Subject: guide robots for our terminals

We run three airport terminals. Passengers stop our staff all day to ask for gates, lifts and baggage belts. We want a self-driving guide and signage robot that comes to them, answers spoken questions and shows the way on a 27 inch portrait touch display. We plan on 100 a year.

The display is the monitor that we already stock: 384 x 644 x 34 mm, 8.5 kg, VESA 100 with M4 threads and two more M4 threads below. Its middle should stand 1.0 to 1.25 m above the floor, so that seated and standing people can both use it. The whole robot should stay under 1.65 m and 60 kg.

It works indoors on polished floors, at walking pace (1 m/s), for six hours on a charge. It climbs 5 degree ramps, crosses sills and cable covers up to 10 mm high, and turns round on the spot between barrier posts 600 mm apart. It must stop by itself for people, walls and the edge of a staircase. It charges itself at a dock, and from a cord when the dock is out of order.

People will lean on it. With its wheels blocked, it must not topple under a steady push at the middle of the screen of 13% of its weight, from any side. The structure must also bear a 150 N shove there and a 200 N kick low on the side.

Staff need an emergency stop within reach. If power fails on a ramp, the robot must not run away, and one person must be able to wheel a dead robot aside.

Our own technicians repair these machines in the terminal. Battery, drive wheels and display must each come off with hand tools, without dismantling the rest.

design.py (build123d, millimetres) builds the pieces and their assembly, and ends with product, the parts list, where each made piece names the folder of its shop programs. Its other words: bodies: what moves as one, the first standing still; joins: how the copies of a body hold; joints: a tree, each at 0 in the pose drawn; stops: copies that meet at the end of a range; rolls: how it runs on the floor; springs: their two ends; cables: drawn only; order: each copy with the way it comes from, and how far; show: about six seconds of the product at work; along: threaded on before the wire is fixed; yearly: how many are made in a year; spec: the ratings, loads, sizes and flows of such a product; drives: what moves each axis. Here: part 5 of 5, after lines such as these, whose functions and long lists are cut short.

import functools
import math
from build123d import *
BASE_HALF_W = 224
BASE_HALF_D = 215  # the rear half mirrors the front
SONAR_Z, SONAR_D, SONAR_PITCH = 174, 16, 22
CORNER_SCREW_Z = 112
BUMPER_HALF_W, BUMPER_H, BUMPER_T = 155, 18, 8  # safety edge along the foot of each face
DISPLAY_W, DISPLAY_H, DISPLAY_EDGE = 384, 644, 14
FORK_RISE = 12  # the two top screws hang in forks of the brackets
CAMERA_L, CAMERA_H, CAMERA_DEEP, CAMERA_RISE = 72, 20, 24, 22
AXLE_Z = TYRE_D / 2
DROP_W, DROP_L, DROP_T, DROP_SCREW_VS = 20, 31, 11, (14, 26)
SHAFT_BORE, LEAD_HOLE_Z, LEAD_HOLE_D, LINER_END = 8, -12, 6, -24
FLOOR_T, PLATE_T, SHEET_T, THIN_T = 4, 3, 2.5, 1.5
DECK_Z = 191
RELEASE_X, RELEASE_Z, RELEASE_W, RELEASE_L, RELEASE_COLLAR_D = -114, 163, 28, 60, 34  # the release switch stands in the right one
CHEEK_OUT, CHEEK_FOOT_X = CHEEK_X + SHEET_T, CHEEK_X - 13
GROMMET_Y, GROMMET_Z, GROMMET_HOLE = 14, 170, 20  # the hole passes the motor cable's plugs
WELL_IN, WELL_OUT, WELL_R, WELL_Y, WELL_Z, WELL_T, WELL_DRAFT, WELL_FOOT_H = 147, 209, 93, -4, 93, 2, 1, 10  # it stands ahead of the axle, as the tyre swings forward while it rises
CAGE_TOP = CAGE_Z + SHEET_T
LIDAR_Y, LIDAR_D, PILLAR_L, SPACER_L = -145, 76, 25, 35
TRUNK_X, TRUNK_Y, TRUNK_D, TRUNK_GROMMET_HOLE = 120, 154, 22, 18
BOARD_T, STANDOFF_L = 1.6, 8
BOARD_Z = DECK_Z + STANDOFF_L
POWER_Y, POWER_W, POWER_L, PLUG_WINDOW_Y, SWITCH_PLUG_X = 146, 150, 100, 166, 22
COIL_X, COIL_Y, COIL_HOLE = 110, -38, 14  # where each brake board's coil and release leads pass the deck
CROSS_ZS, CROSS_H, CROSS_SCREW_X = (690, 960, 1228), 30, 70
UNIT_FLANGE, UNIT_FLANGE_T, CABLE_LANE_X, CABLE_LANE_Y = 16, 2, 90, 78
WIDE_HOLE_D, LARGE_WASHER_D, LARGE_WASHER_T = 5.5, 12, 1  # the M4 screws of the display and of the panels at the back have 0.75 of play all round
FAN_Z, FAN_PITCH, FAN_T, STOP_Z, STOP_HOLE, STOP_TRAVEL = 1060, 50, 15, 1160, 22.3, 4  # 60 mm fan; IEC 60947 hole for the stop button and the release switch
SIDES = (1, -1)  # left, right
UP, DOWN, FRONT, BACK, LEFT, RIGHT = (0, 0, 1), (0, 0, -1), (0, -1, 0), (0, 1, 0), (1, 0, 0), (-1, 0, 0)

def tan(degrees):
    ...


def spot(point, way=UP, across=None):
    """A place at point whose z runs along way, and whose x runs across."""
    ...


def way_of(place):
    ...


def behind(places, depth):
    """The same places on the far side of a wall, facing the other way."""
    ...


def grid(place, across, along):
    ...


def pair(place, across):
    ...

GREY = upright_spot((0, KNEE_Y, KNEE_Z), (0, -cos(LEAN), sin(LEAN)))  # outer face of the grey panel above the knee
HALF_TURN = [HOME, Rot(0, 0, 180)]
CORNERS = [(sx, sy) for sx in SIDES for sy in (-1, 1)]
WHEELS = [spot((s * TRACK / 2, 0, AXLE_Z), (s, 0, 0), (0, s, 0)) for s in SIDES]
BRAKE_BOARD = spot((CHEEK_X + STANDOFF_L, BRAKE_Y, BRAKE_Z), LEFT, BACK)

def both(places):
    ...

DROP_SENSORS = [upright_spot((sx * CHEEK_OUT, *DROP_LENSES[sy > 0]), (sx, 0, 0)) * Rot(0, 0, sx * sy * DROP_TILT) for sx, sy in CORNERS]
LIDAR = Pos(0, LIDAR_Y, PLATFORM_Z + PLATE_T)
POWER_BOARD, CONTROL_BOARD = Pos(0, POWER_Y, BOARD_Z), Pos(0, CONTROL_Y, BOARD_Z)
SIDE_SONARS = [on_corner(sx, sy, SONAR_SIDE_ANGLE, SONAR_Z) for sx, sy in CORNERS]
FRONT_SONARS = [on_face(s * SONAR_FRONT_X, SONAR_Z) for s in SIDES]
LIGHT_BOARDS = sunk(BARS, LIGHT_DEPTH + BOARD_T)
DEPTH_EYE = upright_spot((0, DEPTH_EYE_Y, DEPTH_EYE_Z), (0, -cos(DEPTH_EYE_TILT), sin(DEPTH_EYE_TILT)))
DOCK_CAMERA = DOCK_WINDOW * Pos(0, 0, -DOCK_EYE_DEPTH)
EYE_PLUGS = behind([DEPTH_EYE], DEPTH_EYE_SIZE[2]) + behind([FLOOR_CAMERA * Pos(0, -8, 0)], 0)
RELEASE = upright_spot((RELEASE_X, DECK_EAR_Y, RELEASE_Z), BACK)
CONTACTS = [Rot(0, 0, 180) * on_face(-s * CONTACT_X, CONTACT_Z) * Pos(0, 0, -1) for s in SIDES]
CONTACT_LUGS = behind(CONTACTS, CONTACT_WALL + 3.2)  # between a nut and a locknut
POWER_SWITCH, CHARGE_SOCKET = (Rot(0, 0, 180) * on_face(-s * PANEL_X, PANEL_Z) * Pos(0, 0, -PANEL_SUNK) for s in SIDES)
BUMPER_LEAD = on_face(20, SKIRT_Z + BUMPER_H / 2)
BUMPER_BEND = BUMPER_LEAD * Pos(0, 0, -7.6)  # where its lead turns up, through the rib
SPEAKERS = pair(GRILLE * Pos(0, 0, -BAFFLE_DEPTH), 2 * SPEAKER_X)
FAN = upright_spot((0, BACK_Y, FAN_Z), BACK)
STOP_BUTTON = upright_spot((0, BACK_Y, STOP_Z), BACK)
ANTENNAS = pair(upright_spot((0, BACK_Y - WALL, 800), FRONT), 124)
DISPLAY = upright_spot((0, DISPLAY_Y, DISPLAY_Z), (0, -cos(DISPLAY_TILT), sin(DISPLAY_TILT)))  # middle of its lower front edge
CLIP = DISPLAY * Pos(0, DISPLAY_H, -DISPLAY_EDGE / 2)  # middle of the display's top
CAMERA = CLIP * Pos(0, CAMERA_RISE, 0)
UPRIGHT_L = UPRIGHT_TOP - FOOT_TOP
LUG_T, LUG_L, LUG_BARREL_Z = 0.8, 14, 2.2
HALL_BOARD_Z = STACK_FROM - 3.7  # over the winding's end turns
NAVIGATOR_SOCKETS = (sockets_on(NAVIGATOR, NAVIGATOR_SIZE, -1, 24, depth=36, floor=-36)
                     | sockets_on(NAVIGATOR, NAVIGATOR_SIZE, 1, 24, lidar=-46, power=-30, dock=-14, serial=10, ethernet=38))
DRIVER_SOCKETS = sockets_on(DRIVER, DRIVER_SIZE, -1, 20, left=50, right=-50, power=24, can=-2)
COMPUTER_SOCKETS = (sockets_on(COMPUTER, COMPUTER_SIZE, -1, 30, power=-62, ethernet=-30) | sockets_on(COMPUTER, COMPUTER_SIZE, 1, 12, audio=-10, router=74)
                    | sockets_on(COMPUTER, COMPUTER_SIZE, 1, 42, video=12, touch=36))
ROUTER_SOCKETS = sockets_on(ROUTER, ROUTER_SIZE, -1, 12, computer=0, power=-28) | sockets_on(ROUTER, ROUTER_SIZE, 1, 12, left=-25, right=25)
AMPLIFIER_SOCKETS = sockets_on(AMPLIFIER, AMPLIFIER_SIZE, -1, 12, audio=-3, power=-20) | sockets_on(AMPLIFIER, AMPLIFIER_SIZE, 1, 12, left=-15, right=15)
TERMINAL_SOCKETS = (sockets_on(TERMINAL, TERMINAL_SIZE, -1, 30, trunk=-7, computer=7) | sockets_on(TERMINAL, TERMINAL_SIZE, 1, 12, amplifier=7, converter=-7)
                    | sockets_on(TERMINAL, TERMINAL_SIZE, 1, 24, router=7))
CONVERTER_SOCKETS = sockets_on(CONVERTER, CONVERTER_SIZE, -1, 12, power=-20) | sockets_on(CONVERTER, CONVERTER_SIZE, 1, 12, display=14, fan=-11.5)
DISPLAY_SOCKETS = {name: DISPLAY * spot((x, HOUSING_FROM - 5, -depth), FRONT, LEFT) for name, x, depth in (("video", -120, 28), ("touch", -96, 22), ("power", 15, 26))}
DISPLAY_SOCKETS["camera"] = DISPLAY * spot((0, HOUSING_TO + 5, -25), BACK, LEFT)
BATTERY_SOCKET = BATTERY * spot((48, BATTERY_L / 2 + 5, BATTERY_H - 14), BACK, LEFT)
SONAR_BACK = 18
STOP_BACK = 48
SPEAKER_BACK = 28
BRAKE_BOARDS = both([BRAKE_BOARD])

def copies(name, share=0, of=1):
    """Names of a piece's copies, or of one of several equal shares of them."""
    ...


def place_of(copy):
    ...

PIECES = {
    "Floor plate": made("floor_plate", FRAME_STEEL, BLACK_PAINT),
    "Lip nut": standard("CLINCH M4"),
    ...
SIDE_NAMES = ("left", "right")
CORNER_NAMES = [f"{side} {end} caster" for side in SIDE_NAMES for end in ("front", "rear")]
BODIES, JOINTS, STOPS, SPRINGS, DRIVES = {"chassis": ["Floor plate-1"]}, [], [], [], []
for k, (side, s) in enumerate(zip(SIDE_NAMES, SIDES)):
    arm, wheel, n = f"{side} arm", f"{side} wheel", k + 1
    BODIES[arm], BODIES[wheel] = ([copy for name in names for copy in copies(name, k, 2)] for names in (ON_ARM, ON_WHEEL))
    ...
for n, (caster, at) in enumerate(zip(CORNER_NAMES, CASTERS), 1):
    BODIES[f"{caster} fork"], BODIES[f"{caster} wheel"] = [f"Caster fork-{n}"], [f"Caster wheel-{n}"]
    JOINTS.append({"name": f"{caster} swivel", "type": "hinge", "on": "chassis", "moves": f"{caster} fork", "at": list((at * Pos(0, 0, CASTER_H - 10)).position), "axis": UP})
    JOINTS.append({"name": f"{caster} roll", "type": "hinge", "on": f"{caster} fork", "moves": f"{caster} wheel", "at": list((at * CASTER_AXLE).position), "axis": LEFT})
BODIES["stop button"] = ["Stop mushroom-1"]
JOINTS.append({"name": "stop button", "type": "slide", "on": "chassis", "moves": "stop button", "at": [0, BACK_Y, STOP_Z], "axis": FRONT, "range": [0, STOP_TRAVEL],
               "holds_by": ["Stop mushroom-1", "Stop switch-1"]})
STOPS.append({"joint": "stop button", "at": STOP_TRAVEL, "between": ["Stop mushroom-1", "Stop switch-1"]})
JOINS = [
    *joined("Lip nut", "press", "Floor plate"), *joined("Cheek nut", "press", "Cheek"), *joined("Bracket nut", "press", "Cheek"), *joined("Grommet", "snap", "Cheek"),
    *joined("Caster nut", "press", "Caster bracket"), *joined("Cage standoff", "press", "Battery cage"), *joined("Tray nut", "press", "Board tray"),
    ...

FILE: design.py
# ---------------------------------------------------------------- order of assembly
def put(what, way=None, travel=40):
    """Steps that fit copies, or all copies of a piece; without a way, each comes along its own z."""
    steps = {}
    for copy in copies(what) if isinstance(what, str) else what:
        direction = Vector(way) if way else way_of(place_of(copy))
        steps.setdefault(tuple(round(v, 5) + 0.0 for v in direction), []).append(copy)
    return [{"put": names, "from": list(direction), "travel": travel} for direction, names in steps.items()]


def put_back(what, travel=40):
    """The same for copies that come against their own z."""
    return [step | {"from": [-v for v in step["from"]]} for step in put(what, travel=travel)]


def start(*names):
    return [{"put": list(names)}]


def group(name, steps, way, travel):
    return [{"group": name, "steps": steps}, {"put": [f"@{name}"], "from": list(way), "travel": travel}]


def cheek_steps(k):
    steps = start(f"Cheek-{k + 1}") + put(copies("Cheek nut", k, 2), travel=10) + put(copies("Bracket nut", k, 2), travel=10) + put_back(copies("Cheek standoff", k, 2), 15)
    steps += put_back(copies("Tray rest", k, 2), 15) + put(copies("Grommet", k, 2), travel=10) + put(copies("Brake board", k, 2)) + put(copies("Brake board screw", k, 2))
    steps += put(copies("Drop sensor", k, 2)) + put(copies("Drop sensor screw", k, 2), travel=12)
    return group(f"{SIDE_NAMES[k]} cheek", steps, UP, 200)


def caster_steps(k):
    steps = start(f"Caster bracket-{k + 1}") + put(copies("Caster nut", k, 4), travel=10)
    steps += put([f"Caster {part}-{k + 1}" for part in ("plate", "fork", "wheel")], DOWN, 30) + put(copies("Caster screw", k, 4), travel=12)
    return group(CORNER_NAMES[k], steps, (CORNERS[k][0], 0, 0), 200)


def wheel_steps(k):
    def one(*names):
        return [copy for name in names for copy in copies(name, k, 2)]

    side, out, inward = SIDE_NAMES[k], (SIDES[k], 0, 0), (-SIDES[k], 0, 0)
    shaft = start(*one("Motor shaft")) + put(one("Shaft liner"), inward, 70) + put(one("Lead bush", "Stator key"), travel=15)
    stator = start(*one("Stator core", "Stator winding", "Hall board")) + put(one("Encoder board"), inward, 20) + group(f"{side} shaft", shaft, inward, 50)
    cover = start(*one("Motor cover")) + put(one("Shaft seal"), out, 30) + put(one("Cover bearing inner ring", "Cover bearing outer ring"), out, 30)
    cover += put(one("Encoder ring"), out, 20) + put(one("Cover O-ring"), out, 20)
    motor = start(*one("Motor drum")) + put(one("Drum bearing inner ring", "Drum bearing outer ring"), inward, 50) + put(one("Magnet ring"), inward) + put(one("Tyre"), inward, 60)
    motor += group(f"{side} stator", stator, inward, 60) + put(one("Wave washer"), inward, 80)
    motor += group(f"{side} motor cover", cover, inward, 80) + put(one("Motor cover screw"), travel=20)
    arm = start(*one("Swing arm")) + put(one("Pivot bush"), travel=20)
    strut = start(*one("Guide rod")) + put(one("Guide rod clip"), RIGHT, 20) + put(one("Spring seat"), DOWN, 170) + put(one("Bump stop"), DOWN, 100) + put(one("Spring"), DOWN, 170)
    unit = start(*one("Pivot block")) + put(one("Pivot block dowel", "Pivot block diamond pin"), DOWN, 15)
    unit += group(f"{side} swing arm", arm, UP, 50) + put(one("Shoulder screw"), travel=70)
    unit += group(f"{side} hub motor", motor, UP, 120) + put(one("Shaft cap"), UP) + put(one("Shaft cap screw"), travel=25)
    unit += group(f"{side} strut", strut, UP, 60) + put(one("Droop washer"), travel=30) + put(one("Droop nut"), travel=30)
    well = start(*one("Wheel well")) + put(one("Well insert"), travel=15)
    onto_dowels = [{"group": f"{side} wheel unit", "steps": unit}, {"put": [f"@{side} wheel unit"], "path": [[0, 0, FLOOR_T + 2], [160 * SIDES[k], 0, 0]]}]
    return onto_dowels + put(one("Pivot block screw")) + group(f"{side} wheel well", well, UP, 170) + put(one("Well screw"))


def side_shell_steps(k):
    """The lugs are screwed to the deck first; the shell, which its corner bosses place, is bonded to them where they stand."""
    out, lugs = (SIDES[k], 0, 0), []
    for lug, its_insert in zip(copies("Shell lug", k, 2), copies("Shell insert", k, 2)):
        lugs += group(f"{lug} with insert", start(lug) + put([its_insert], travel=15), out, 50)
    shell = start(f"Base side shell-{k + 1}") + put_back(copies("Corner boss", k, 2), 50) + put_back(copies("Side sonar", k, 2), 70)
    return lugs + put(copies("Shell screw", k, 2), travel=60) + group(f"{SIDE_NAMES[k]} base shell", shell, out, 100)


def cross_member_steps(k):
    steps = start(f"Cross member-{k + 1}") + put(copies("Cross member nut", k, len(CROSS_ZS)), travel=10) + put(copies("Cable clip")[k:k + 1])
    return group(f"cross member {k + 1}", steps, BACK, 40)


def clamp_steps(n, way, travel):
    return group(f"battery clamp {n}", start(f"Battery clamp-{n}") + put([f"Battery pad-{n}"]), way, travel)


def side_panel_steps(k):
    bosses = copies("Side boss", k, 2) + copies("Service boss", k, 2) + [f"Foot boss-{k + 1}"]
    return group(f"{SIDE_NAMES[k]} side", start(f"{SIDE_NAMES[k].capitalize()} side panel-1") + put_back(bosses, 80), (SIDES[k], 0, 0), 120)


BOARD_TRAY = start("Board tray-1") + put("Tray nut", travel=10) + put(["Navigation computer-1", "Servo driver-1"], UP) + put("Base unit screw", travel=15)
BATTERY_CAGE = start("Battery cage-1") + put_back("Cage standoff", 20) + put("Cage nut", travel=10) + clamp_steps(2, UP, 40) + put(copies("Thumb screw", 1, 2))
DECK = (start("Deck-1") + put("Deck nut", travel=10) + put_back("Board standoff", 15) + put("Deck grommet", travel=10) + put("Post", UP)
        + put(copies("Post washer", 0, 2)) + put(copies("Post screw", 0, 2)) + put_back("Release switch", 30) + put("Release switch nut", travel=30))
LIDAR_UNIT = start("Lidar platform-1") + put("Lidar", UP) + put("Lidar screw", travel=15)
CAMERAS = start("Camera bracket-1") + put("Depth camera") + put("Floor camera") + put("Base camera screw", travel=15)
SENSOR_FACE = (start("Sensor face-1") + put(copies("Face insert")[:-2], travel=15) + put("Lug insert", travel=15) + put("Diffuser") + put(["Dock window-1"]) + put_back("Front sonar")
               + put_back("Light board") + group("base cameras", CAMERAS, -way_of(DEPTH_EYE), 60) + put(copies("Face fitting screw")[:-2], travel=15)
               + put(["Bumper strip-1"], FRONT))
CONTACT_STEPS = [step for n in (1, 2) for step in group(f"contact {n}", start(f"Charging contact-{n}") + put_back([f"Contact stud-{n}"]), way_of(CONTACTS[n - 1]), 30)]
REAR_FACE = (start("Rear face-1") + put(copies("Face insert")[-2:], travel=15) + CONTACT_STEPS + put("Contact nut") + put("Contact lug") + put("Contact locknut")
             + put("Power switch") + put("Power switch nut") + put("Charge socket") + put("Charge socket nut") + put(["Dock window-2"]) + put_back("Docking camera")
             + put(copies("Face fitting screw")[-2:], travel=15) + put(["Bumper strip-2"], BACK))
COLUMN_FRAME = (start("Foot plate-1") + put("Foot plate nut", travel=10) + put("Trunk grommet") + put("Upright", UP) + put("Upright screw")
                + put("T-nut", UP, UPRIGHT_L + 10) + put("Foot block", UP, 1000) + put("Foot block screw") + put("Foot block side screw")
                + put("Foot tray", DOWN) + put("Foot tray screw"))
COMPUTER_TRAY = start("Computer tray-1") + put("Computer tray nut", travel=10)
SPEAKER_UNIT = start("Speaker box-1") + put("Speaker", travel=50) + put("Speaker screw") + put("Grille") + put("Speaker gasket")
# Front hood and grey panel are bonded into one front cover on a spare column frame, which serves as the jig; six screws hold it on the robot.
HOOD_BOSSES = [step for n in (1, 2) for step in group(f"hood boss {n}", start(f"Hood boss-{n}") + put([f"Hood insert-{n}"], travel=15), BACK, 160)]
GREY_PANEL = start("Grey panel-1") + put(copies("Lower grey boss") + copies("Upper grey boss"), -way_of(GREY), 20)
COLUMN_FRONT = start("Front hood-1") + HOOD_BOSSES + group("grey panel", GREY_PANEL, way_of(GREY), 250)
DISPLAY_BRACKETS = [step for n, side in enumerate(SIDE_NAMES, 1) for step in group(
    f"{side} display bracket", start(f"{side.capitalize()} display bracket-1") + put([f"Display bracket nut-{n}"], travel=10), FRONT, 100)]
REAR_PANEL = start("Rear panel-1") + put_back("Fan") + put("Fan screw") + put("Fan nut") + put(["Stop switch-1", "Stop mushroom-1"], BACK, 60)
REAR_PANEL += put("Stop switch nut", travel=60) + put("Antenna")
# The display's two top screws go in first, a few turns short of home; it is lifted onto the brackets' forks by them.
HANGERS, LOWER_FIXINGS = ([[f"Display {part}-{n}" for n in numbers] for part in ("washer", "screw")] for numbers in ((3, 6), (1, 2, 4, 5)))
DISPLAY_UNIT = start("Display case-1", "Display screen-1") + put("Display lamp") + put(HANGERS[0], travel=20) + put(HANGERS[1], travel=20)
ONTO_FORKS = [list(Plane(DISPLAY).y_dir * (FORK_RISE + LARGE_WASHER_D / 2 + 1)), list(way_of(DISPLAY) * 60)]
CAMERA_UNIT = start("Camera mount-1") + put("Camera", Plane(CLIP).y_dir) + put("Camera screw", travel=50)

ORDER = [
    *start("Floor plate-1"), *put("Lip nut", travel=10),
    *cheek_steps(0), *cheek_steps(1), *put("Cheek foot screw"),
    *group("board tray", BOARD_TRAY, BACK, 380), *put("Tray screw"),
    *(step for k in range(4) for step in caster_steps(k)), *put("Bracket screw"),
    *wheel_steps(0), *wheel_steps(1), *put("Outrigger", DOWN), *put("Outrigger screw"),
    *group("deck", DECK, UP, 110), *put("Cheek head screw"), *put("Guide rod nut"),
    *group("battery cage", BATTERY_CAGE, BACK, 360), *put("Cage screw"),
    *put("Front anti-tip foot"), *put("Front foot screw, thread lock"), *put("Side anti-tip foot"), *put("Side foot screw, thread lock"), *put("Rear anti-tip foot"), *put("Rear foot screw, thread lock"),
    *put("Battery", BACK, 340), *clamp_steps(1, BACK, 120),
    {"put": copies("Thumb screw", 0, 2), "path": [[0, 0, 14], [0, 100, 0]]},
    *put(["Power board-1", "Control board-1"], UP), *put("Board screw"), *put("Lidar pillar"), *put("Cover spacer"),
    *group("lidar", LIDAR_UNIT, UP, 80), *put("Platform screw"),
    *group("sensor face", SENSOR_FACE, FRONT, 60), *group("rear face", REAR_FACE, BACK, 60), *put("Lug screw"), *put("Lip screw"),
    *side_shell_steps(0), *side_shell_steps(1), *put("Corner screw"),
    *put(["Front cover-1", "Centre cover-1", "Left cover-1", "Right cover-1"], UP, 60), *put("Top cover screw"),
    *group("column frame", COLUMN_FRAME, UP, 40), *put(copies("Post washer", 1, 2)), *put(copies("Post screw", 1, 2)),
    *DISPLAY_BRACKETS, *group("computer tray", COMPUTER_TRAY, FRONT, 100),
    *(step for k in range(len(CROSS_ZS)) for step in cross_member_steps(k)), *put("Frame screw"),
    *group("speaker box", SPEAKER_UNIT, FRONT, 60), *put("Speaker box screw"),
    *group("column front", COLUMN_FRONT, FRONT, 250), *put("Grey panel screw", travel=80), *put("Hood screw", travel=420),
    *side_panel_steps(0), *side_panel_steps(1), *put("Side panel screw", travel=100), *put("Side flange washer"), *put("Side flange screw"),
    *group("top cap", start("Top cap-1") + put("Cap boss", DOWN), UP, 50), *put("Top cap screw", travel=60),
    {"group": "display", "steps": DISPLAY_UNIT}, {"put": ["@display"], "path": ONTO_FORKS}, *put(LOWER_FIXINGS[0], travel=20), *put(LOWER_FIXINGS[1], travel=20),
    *group("camera", CAMERA_UNIT, Plane(CLIP).y_dir, 50), *put("Camera mount screw"),
    *put(["Avatar computer-1", "Router-1", "Amplifier-1", "Converter-1", "Terminal block-1"], BACK, 200), *put("Column unit screw", travel=200),
    *group("rear hood", start("Rear hood-1") + put_back(copies("Foot boss", 1, 2), 130), BACK, 150), *put("Foot boss screw"),
    *group("rear panel", REAR_PANEL, BACK, 70), *put("Rear panel washer"), *put("Rear panel screw"),
]


def cable(d, *stations, finish="black rubber", bodies=()):
    """A cable along straight runs, bent at each corner to three diameters. A station is a point, a place, or (place, how far out along its z)."""
    points = [s.position if isinstance(s, Location) else (s[0] * Pos(0, 0, s[1])).position if len(s) == 2 else Vector(s) for s in stations]
    ways = [(b - a).normalized() for a, b in zip(points, points[1:])]
    through = [(0, points[0], ways[0])]
    for k, corner in enumerate(points[1:-1]):
        reach = 3 * d * tan(ways[k].get_angle(ways[k + 1]) / 2)
        through += [(k + 1, corner - ways[k] * reach, ways[k]), (k + 1, corner + ways[k + 1] * reach, ways[k + 1])]
    through.append((len(points) - 1, points[-1], ways[-1]))
    through = [now for now, last in zip(through, [None, *through]) if not last or (now[1] - last[1]).length > 0.6]
    return {"d": d, "finish": finish, "through": [[bodies[k] if k < len(bodies) else "chassis", [round(v, 2) for v in p], [round(v, 4) for v in way]] for k, p, way in through]}


def at_height(place, z):
    return place.position.X, place.position.Y, z


def at_depth(place, y):
    return place.position.X, y, place.position.Z


def behind_display(x, v, depth):
    return DISPLAY * Pos(x, v, -depth)


# Sockets on the boards, in each board's own (x, y).
POWER_PLUGS = {"driver": (24, -44), "navigator": (-30, -44), "column": (69, TRUNK_Y + 1 - POWER_Y), "control": (-55, -42)}
HANGING_PLUGS = {name: (x, PLUG_WINDOW_Y - POWER_Y) for name, x in (("rear face", -42), ("battery", -4), ("switch", SWITCH_PLUG_X))}  # under the power board
CONTROL_PLUGS = {"power": (-42, 25), "release": (-19, 24), "can": (-2, 23), "serial": (10, 23), "stop": (46, 25), "bumper": (60, 16.5)}
for side, s in zip(SIDE_NAMES, SIDES):
    CONTROL_PLUGS |= {f"{side} {name}": (s * 60, y) for name, y in (("light", -16), ("sonar", -5), ("brake", 6.5))}
    CONTROL_PLUGS |= {f"{side} front drop": (s * 28, -25), f"{side} rear drop": (s * 44, -25)}
BRAKE_PLUGS = {"motor": (14.5, -22), "driver": (26, 8), "coil": (-2, 23.5), "release": (13, 21.5), "motor sensors": (-8, -24), "driver sensors": (-8, -17.5)}
LIGHT_PLUG = (0, 20)
RELEASE_TERMINALS = {"left": (7, 0), "right": (-7, -7), "stop": (0, 7)}
POWER = {name: POWER_BOARD * Pos(x, y, BOARD_T) for name, (x, y) in POWER_PLUGS.items()}
UNDER = {name: POWER_BOARD * spot((x, y, 0), DOWN, LEFT) for name, (x, y) in HANGING_PLUGS.items()}
CONTROL = {name: CONTROL_BOARD * Pos(x, y, BOARD_T) for name, (x, y) in CONTROL_PLUGS.items()}
PLUG_AXIS = 3.6  # of the XT and MR plugs that lie flat
LYING = {name: at * Pos(0, 0, PLUG_AXIS) for name, at in POWER.items()}
OVER_DECK, UPPER_LANE, TOP_LANE, FRONT_WINDOW_Y = BOARD_Z + 14, BOARD_Z + 20, BOARD_Z + 25, 26
TRUNK_LANES = {"supply": (TRUNK_X + 3, TRUNK_Y + 1), "ethernet": (TRUNK_X - 2, TRUNK_Y - 2.5), "stop": (TRUNK_X - 2, TRUNK_Y + 3)}
STOP_LANE, FAN_LANE = ((CABLE_LANE_X + s * 1.5, CABLE_LANE_Y) for s in SIDES)


def into_control(name, z=OVER_DECK):
    return at_height(CONTROL[name], z), CONTROL[name]


def down_window(plug, end):
    return LYING[plug], at_depth(LYING[plug], FRONT_WINDOW_Y), (LYING[plug].position.X, FRONT_WINDOW_Y, end.position.Z), end


def motor_cables(k):
    """From the winding through the hollow shaft to the brake board on the cheek, and from there to the driver."""
    side, arm = SIDE_NAMES[k], f"{SIDE_NAMES[k]} arm"
    wheel, turn, socket, z = WHEELS[k], HALF_TURN[k], DRIVER_SOCKETS[side], LEAD_HOLE_Z
    motor, driver, coil = (BRAKE_BOARD * Pos(*BRAKE_PLUGS[name], BOARD_T + up) for name, up in (("motor", PLUG_AXIS), ("driver", PLUG_AXIS), ("coil", 0)))
    cheek, (face, plug_y, _) = CHEEK_OUT + 3.5, motor.position

    def lead(d, colour, *points):
        return cable(d, *(wheel * Pos(*p) for p in points), finish=f"{colour} plastic", bodies=[arm] * len(points))

    phases = [lead(1.5, colour, (x, y, LINER_END), (x, y, z + up), (x, 14, z + up), (5 * x, 24, z), (5 * x, 32, z))
              for x, y, up, colour in ((1.2, 0.8, -0.2, "yellow"), (0, 1.8, 1.2, "green"), (-1.2, 0.8, -0.2, "blue"))]
    sensors = [lead(2.5, "grey", (0, -0.9, LINER_END), (0, -0.9, z + 0.7), (0, -20, z + 0.7)), lead(1, "red", (0, -20, z + 0.7), (0, -29, z + 0.7), (0, -29, HALL_BOARD_Z))]
    to_board = [(cheek, 0, AXLE_Z), (cheek, plug_y, AXLE_Z + 14), (face, plug_y, AXLE_Z + 36), motor.position]
    to_driver = [driver.position, at_depth(driver, GROMMET_Y - 26), (face, GROMMET_Y, GROMMET_Z), (abs(socket.position.X), GROMMET_Y, GROMMET_Z)]
    to_coil = [coil.position, (coil * Pos(0, 0, 14)).position, *((COIL_X - 2, COIL_Y - 2, up) for up in (DECK_Z - 10, OVER_DECK + 3))]
    sensors_in, sensors_out = (BRAKE_BOARD * Pos(*BRAKE_PLUGS[f"{name} sensors"], BOARD_T) for name in ("motor", "driver"))
    over_in, over_out = (at * Pos(0, 0, 16) for at in (sensors_in, sensors_out))
    branches = [(motor.position, (over_in.position.X, plug_y - 5, motor.position.Z), over_in.position, sensors_in.position),
                (sensors_out.position, over_out.position, at_depth(over_out, plug_y + 10), driver.position)]  # the sensors' cores fork off to their own sockets
    return phases + sensors + [
        *(cable(2.5, *(turn * Pos(*p) for p in branch), finish="grey plastic") for branch in branches),
        cable(5.5, wheel * Pos(0, 0, LINER_END), *(turn * Pos(*p) for p in to_board), bodies=[arm] * 2),
        cable(5.5, *(turn * Pos(*p) for p in to_driver), (socket, 16), socket),
        cable(2.5, *(turn * Pos(*p) for p in to_coil), *into_control(f"{side} brake", OVER_DECK + 3)),
    ]


def into_release(name, x, y, z):
    """Down through the deck's right rear window, to a terminal on the release switch's back."""
    terminal = RELEASE * Pos(*RELEASE_TERMINALS[name], -PLATE_T - RELEASE_L)
    return (x, y, z), (x, y, terminal.position.Z), at_depth(terminal, y), terminal


def release_cable(k):
    """A motor's three phases, from its brake board to the release switch."""
    plug, (x, y) = BRAKE_BOARDS[k] * Pos(*BRAKE_PLUGS["release"], BOARD_T), (SIDES[k] * (COIL_X + 1.5), SIDES[k] * (COIL_Y + 1.3))
    across = [(x - 15, 60, TOP_LANE), (-100, 60, TOP_LANE)] if k == 0 else []
    return cable(4.5, plug, (x, y, plug.position.Z), (x, y, TOP_LANE), *across, *into_release(SIDE_NAMES[k], -148 - 7 * k, 108 - 6 * k, TOP_LANE), finish="orange plastic")


def drop_cable(k):
    (sx, sy), top = CORNERS[k], DROP_SENSORS[k] * spot((0, DROP_L, DROP_T / 2), BACK)
    if sy < 0:
        runs = (94, -190, 76), (94, -190, 146), (168, -120, 146), (168, -120, UPPER_LANE), (120, -66, UPPER_LANE), (28, -62, UPPER_LANE)
    else:
        runs = (120, 160, 184), (168, 119, 184), (168, 119, UPPER_LANE), (140, 0, UPPER_LANE), (80, -47, UPPER_LANE)
    name = f"{SIDE_NAMES[k // 2]} {'front' if sy < 0 else 'rear'} drop"
    return cable(2.5, top, (top, 13), *((sx * x, y, z) for x, y, z in runs), *into_control(name, UPPER_LANE))


def service_loop(s, y, plug):
    """The slack in a lead of the rear face: it hangs down at one side, runs across and back, and rises to its plug under the power board."""
    low, high = CAGE_TOP + 17, CAGE_TOP + 61
    return (s * 58, y, low), (-s * 40, y, low), (-s * 40, y, high), (plug.position.X, y, high), at_height(plug, 160), plug


def face_harness():
    """Cord socket, contacts and safety edge share one loom and one plug."""
    plugs, side = grid(UNDER["rear face"], 8.4, 5.5), -58
    lugs = [[at * Pos(0, -LUG_L - up, LUG_BARREL_Z) for up in (0, 18 - 5 * k)] for k, at in enumerate(CONTACT_LUGS)]
    return [
        cable(4, CORD_BACK, (CORD_BACK, -15), *service_loop(-1, 180, plugs[2])),
        *(cable(3, *lugs[k], (side, 200 - 4 * k, lugs[k][1].position.Z), *service_loop(-1, 188 - 4 * k, plugs[3 - 3 * k]), finish=f"{colour} plastic")
          for k, colour in enumerate(("red", "black"))),
        cable(2.5, REAR_LEAD, REAR_BEND, at_height(REAR_BEND, 70), (side, 202, 70), *service_loop(-1, 191.5, plugs[1])),
    ]


def side_cables(k):
    side, s = SIDE_NAMES[k], SIDES[k]
    light = LIGHT_BOARDS[k] * spot((*LIGHT_PLUG, 0), DOWN)
    front, first, second = (sorted(behind(pair(at, 16), SONAR_BACK), key=key) for at, key in (
        (FRONT_SONARS[k], lambda at: abs(at.position.X)), (SIDE_SONARS[2 * k], lambda at: at.position.Y), (SIDE_SONARS[2 * k + 1], lambda at: at.position.Y)))
    lane = s * (WELL_IN - 9)
    return [
        cable(2.5, light, (light, 16), (s * 156, -114, 164), (s * 156, -114, OVER_DECK), (s * 80, -40, OVER_DECK), *into_control(f"{side} light")),
        cable(3, front[1], (front[1], 22), (first[0], 30), first[0]),
        cable(3, first[1], (first[1], 30), (lane, -88, SONAR_Z), (lane, 88, SONAR_Z), (second[0], 30), second[0]),
        cable(3, second[1], (second[1], 38), (s * 160, 106, OVER_DECK), (s * 130, 10, OVER_DECK), *into_control(f"{side} sonar")),
        cable(2.5, AMPLIFIER_SOCKETS[side], (AMPLIFIER_SOCKETS[side], 15), SPEAKERS[k] * Pos(0, -35, -84), (SPEAKERS[k], -84), (SPEAKERS[k], -SPEAKER_BACK)),
        cable(1.5, ROUTER_SOCKETS[side], (ROUTER_SOCKETS[side], 12), ANTENNAS[k] * Pos(0, -85, 14), ANTENNAS[k] * Pos(0, -65, 2), ANTENNAS[k] * Pos(0, -40, 2)),
    ]


def display_loop(d, name, enters, leaves, sag):
    """Up the column, out of the grey panel's window, and in a loop under the display's edge to its socket."""
    source, socket = COMPUTER_SOCKETS[name], DISPLAY_SOCKETS[name]
    x, _, depth = (DISPLAY.inverse() * socket).position
    window = behind_display(enters, 66, -depth)
    return cable(d, source, at_height(source, window.position.Z), window, behind_display(enters, 4, -depth), behind_display(enters - 22, -sag, -depth),
                 behind_display(leaves + 22, -sag, -depth), behind_display(leaves, 4, -depth), behind_display(x, 45, -depth), socket)


def link(d, a, b, out_a=15, out_b=15, **looks):
    return cable(d, a, (a, out_a), (b, out_b), b, **looks)


FRONT_LEAD, REAR_LEAD = both([BUMPER_LEAD])
FRONT_BEND, REAR_BEND = both([BUMPER_BEND])
SWITCH_BACK, CORD_BACK = POWER_SWITCH * Pos(0, 0, -24), CHARGE_SOCKET * Pos(0, 0, -18)

CABLES = [
    *motor_cables(0), *motor_cables(1), *side_cables(0), *side_cables(1), *(drop_cable(k) for k in range(4)),
    # supply
    cable(7, BATTERY_SOCKET, (BATTERY_SOCKET, 22), at_height(UNDER["battery"], 120), UNDER["battery"], finish="red rubber"),
    cable(7, SWITCH_BACK, (SWITCH_BACK, -26), *service_loop(1, 173, UNDER["switch"]), finish="red rubber"), *face_harness(),
    cable(7, *down_window("driver", DRIVER_SOCKETS["power"]), finish="red rubber"),
    cable(4, *down_window("navigator", NAVIGATOR_SOCKETS["power"])),
    cable(3.5, POWER["control"], at_height(POWER["control"], OVER_DECK), *into_control("power")),
    release_cable(0), release_cable(1),
    # signals in the base
    cable(3, *into_control("release", UPPER_LANE)[::-1], (-30, 50, UPPER_LANE), (-100, 70, UPPER_LANE), *into_release("stop", -147, 99, UPPER_LANE), finish="yellow plastic"),
    *(cable(3, CONTROL[name], at_height(CONTROL[name], OVER_DECK), (CONTROL[name].position.X, FRONT_WINDOW_Y, OVER_DECK), (end.position.X, FRONT_WINDOW_Y, end.position.Z), end)
      for name, end in (("can", DRIVER_SOCKETS["can"]), ("serial", NAVIGATOR_SOCKETS["serial"]))),
    cable(3, LIDAR * Pos(0, 20, -5), (0, LIDAR_Y + 20, 181), (-46, -22, 181), (NAVIGATOR_SOCKETS["lidar"], 23), NAVIGATOR_SOCKETS["lidar"]),
    *(cable(3, plug, (plug, 24), (end.position.X, -172, 182), (end.position.X, -198, 182), at_depth(end, -198), end)
      for plug, end in zip(EYE_PLUGS, (NAVIGATOR_SOCKETS["depth"], NAVIGATOR_SOCKETS["floor"]))),
    cable(3, DOCK_CAMERA, (DOCK_CAMERA, -10), (0, 184, 156), (62, 184, 156), (62, 184, 178), (-62, 184, 178), (-62, 140, 178), (-14, 100, 176), (-14, 0, 176),
          (NAVIGATOR_SOCKETS["dock"], 25), NAVIGATOR_SOCKETS["dock"]),  # its slack lies above the battery's way out, and it unplugs at the camera
    cable(2.5, FRONT_LEAD, FRONT_BEND, at_height(FRONT_BEND, 85), (20, -164, 85), (20, -164, OVER_DECK - 8), (20, -115, OVER_DECK - 8), (78, -70, OVER_DECK - 4),
          (78, CONTROL["bumper"].position.Y, OVER_DECK - 4), *into_control("bumper")),
    # the trunk, behind the left rear post
    cable(5, LYING["column"], (*TRUNK_LANES["supply"], LYING["column"].position.Z), (*TRUNK_LANES["supply"], 310),
          (TERMINAL_SOCKETS["trunk"], 35), TERMINAL_SOCKETS["trunk"], finish="red rubber"),
    cable(4.5, NAVIGATOR_SOCKETS["ethernet"], at_depth(NAVIGATOR_SOCKETS["ethernet"], FRONT_WINDOW_Y), (38, FRONT_WINDOW_Y, OVER_DECK), (84, FRONT_WINDOW_Y, OVER_DECK),
          (84, TRUNK_LANES["ethernet"][1], OVER_DECK), (*TRUNK_LANES["ethernet"], OVER_DECK), (*TRUNK_LANES["ethernet"], 300), (COMPUTER_SOCKETS["ethernet"], 45),
          COMPUTER_SOCKETS["ethernet"], finish="blue plastic"),
    cable(3, *into_control("stop", UPPER_LANE)[::-1], (90, 45, UPPER_LANE), (90, TRUNK_LANES["stop"][1], UPPER_LANE), (*TRUNK_LANES["stop"], UPPER_LANE),
          (*TRUNK_LANES["stop"], 320), (*STOP_LANE, 380), (*STOP_LANE, STOP_Z - 70), STOP_BUTTON * Pos(0, -30, -STOP_BACK - 12),
          (STOP_BUTTON, -STOP_BACK - 12), (STOP_BUTTON, -STOP_BACK), finish="yellow plastic"),
    # the column
    link(4, TERMINAL_SOCKETS["computer"], COMPUTER_SOCKETS["power"], 25, 15), link(3, TERMINAL_SOCKETS["amplifier"], AMPLIFIER_SOCKETS["power"], 28, 25),
    link(3, TERMINAL_SOCKETS["router"], ROUTER_SOCKETS["power"], 38, 15),
    link(4.5, COMPUTER_SOCKETS["router"], ROUTER_SOCKETS["computer"], 34, 34, finish="blue plastic"), link(3, COMPUTER_SOCKETS["audio"], AMPLIFIER_SOCKETS["audio"], 34, 34),
    cable(4, TERMINAL_SOCKETS["converter"], CONVERTER_SOCKETS["power"]),
    cable(4, CONVERTER_SOCKETS["display"], at_height(CONVERTER_SOCKETS["display"], 820), (15, 55, 862), (DISPLAY_SOCKETS["power"], 20), DISPLAY_SOCKETS["power"]),
    cable(2.5, CONVERTER_SOCKETS["fan"], (CONVERTER_SOCKETS["fan"], 15), (*FAN_LANE, CROSS_ZS[0] - 20), (*FAN_LANE, FAN_Z - 80), FAN * Pos(-20, -55, -10), FAN * Pos(-20, -30, -10)),
    display_loop(5, "video", -36, -114, 17), display_loop(3.5, "touch", -44, -100, 9),
    link(3, CAMERA * spot((0, 0, -CAMERA_DEEP / 2), DOWN), DISPLAY_SOCKETS["camera"], 12, 120),
]

product = {
    "name": "Airport guide and signage robot",
    "yearly": 100,
    "pieces": PIECES,
    "bodies": BODIES,
    "joins": JOINS,
    "joints": JOINTS,
    "stops": STOPS,
    "springs": SPRINGS,
    "drives": DRIVES,
    "rolls": {"along": FRONT, "wheels": [[f"{side} wheel", f"Tyre-{n}"] for n, side in enumerate(SIDE_NAMES, 1)]
              + [[f"{caster} roll", f"Caster wheel-{n}"] for n, caster in enumerate(CORNER_NAMES, 1)]},
    # Rails. BATTERY 25.9 V (21 to 29.4), 30 Ah, with its own fuse: Mini-Fit Sr, fuse F1 30 A, then the power switch on a Mega-Fit; silicone leads of 2.5 mm2.
    #   MOTOR, through relay K1 (30 A), which closes once K2 and 22 ohm have charged the driver: XT60 and 2.5 mm2 to the servo driver, 12 A rated and
    #     24 A peak. Each channel's cable (3 phases of 0.75 mm2, 7 cores for Halls and encoder) goes through a cheek to its brake board, and on into the shaft.
    #   COLUMN, fuse F2 10 A, 3.5 A: the trunk to the fused terminal block, and from there computer, amplifier, router and converter.
    #   +24 V 3 A from that converter, held steady over the battery's range: display and fan.
    #   LOGIC, fuse F3 3 A, 1 A: navigation computer (lidar and the three base cameras on its USB), the relays' coils and the light bars.
    #   +5 V 1 A from U1 on the power board, +3.3 V from U2 on the control board: controller, inertial unit, sonars (one RS-485 chain
    #     a side), drop sensors and bumper strips. The controller has CAN to the driver, and a serial line to the navigation computer.
    #   CHARGE 29.4 V 6 A, fuse F4 10 A: the contacts (DOCK) and the socket (CORD) each have their own diode, so each is dead while the other charges.
    #     The controller reads both, and keeps K1 open while the cord is live. They share a Mini-Fit Jr with the rear safety edge.
    # The three plugs under the power board can be neither swapped nor joined to each other.
    # Stop: the button's second contact starts the driver's own quick stop, which takes 1.1 s at most. Its first starts a timer, which after 1.5 s drops K1 and
    # the brake boards' relays without the controller's help; these part the motors from the driver and short their windings, as they do whenever power fails.
    # Release: the short runs through four poles of the release switch, and its other two lie in series with the stop button's. Turned, it stops the
    # robot as the button does and leaves the motors open, with or without power.
    # The controller reads MOTOR to find a welded K1, and closes the relays again only after a release on the display. The computers stay on.
    "cables": CABLES,
    "order": ORDER,
    "show": [
        {"light": True, "seconds": 0.5},
        {"move": {"roll": 800}, "seconds": 2.5},
        {"move": {"roll": 720} | {f"{caster} swivel": 180 for caster in CORNER_NAMES}, "seconds": 0.8},
        {"move": {"roll": 0}, "seconds": 2.4},
    ],
    "spec": {"size": [2 * BASE_HALF_W, 2 * (BASE_HALF_D + BUMPER_T), 1473], "grams": 50000, "volts": 25.9, "watts": 115, "run_hours": 6, "mates": [["Display case-1", "VESA 100"]],
             "loads": [{"on": "Display case-1", "newtons": 150, "way": BACK, "at": list((DISPLAY * Pos(0, DISPLAY_H / 2, 0)).position)},
                       {"on": "Base side shell-1", "newtons": 200, "way": RIGHT, "at": [BASE_HALF_W, 0, CORNER_SCREW_Z]},
                       *({"joint": f"{side} wheel", "newton_metres": 12} for side in SIDE_NAMES)]},
}
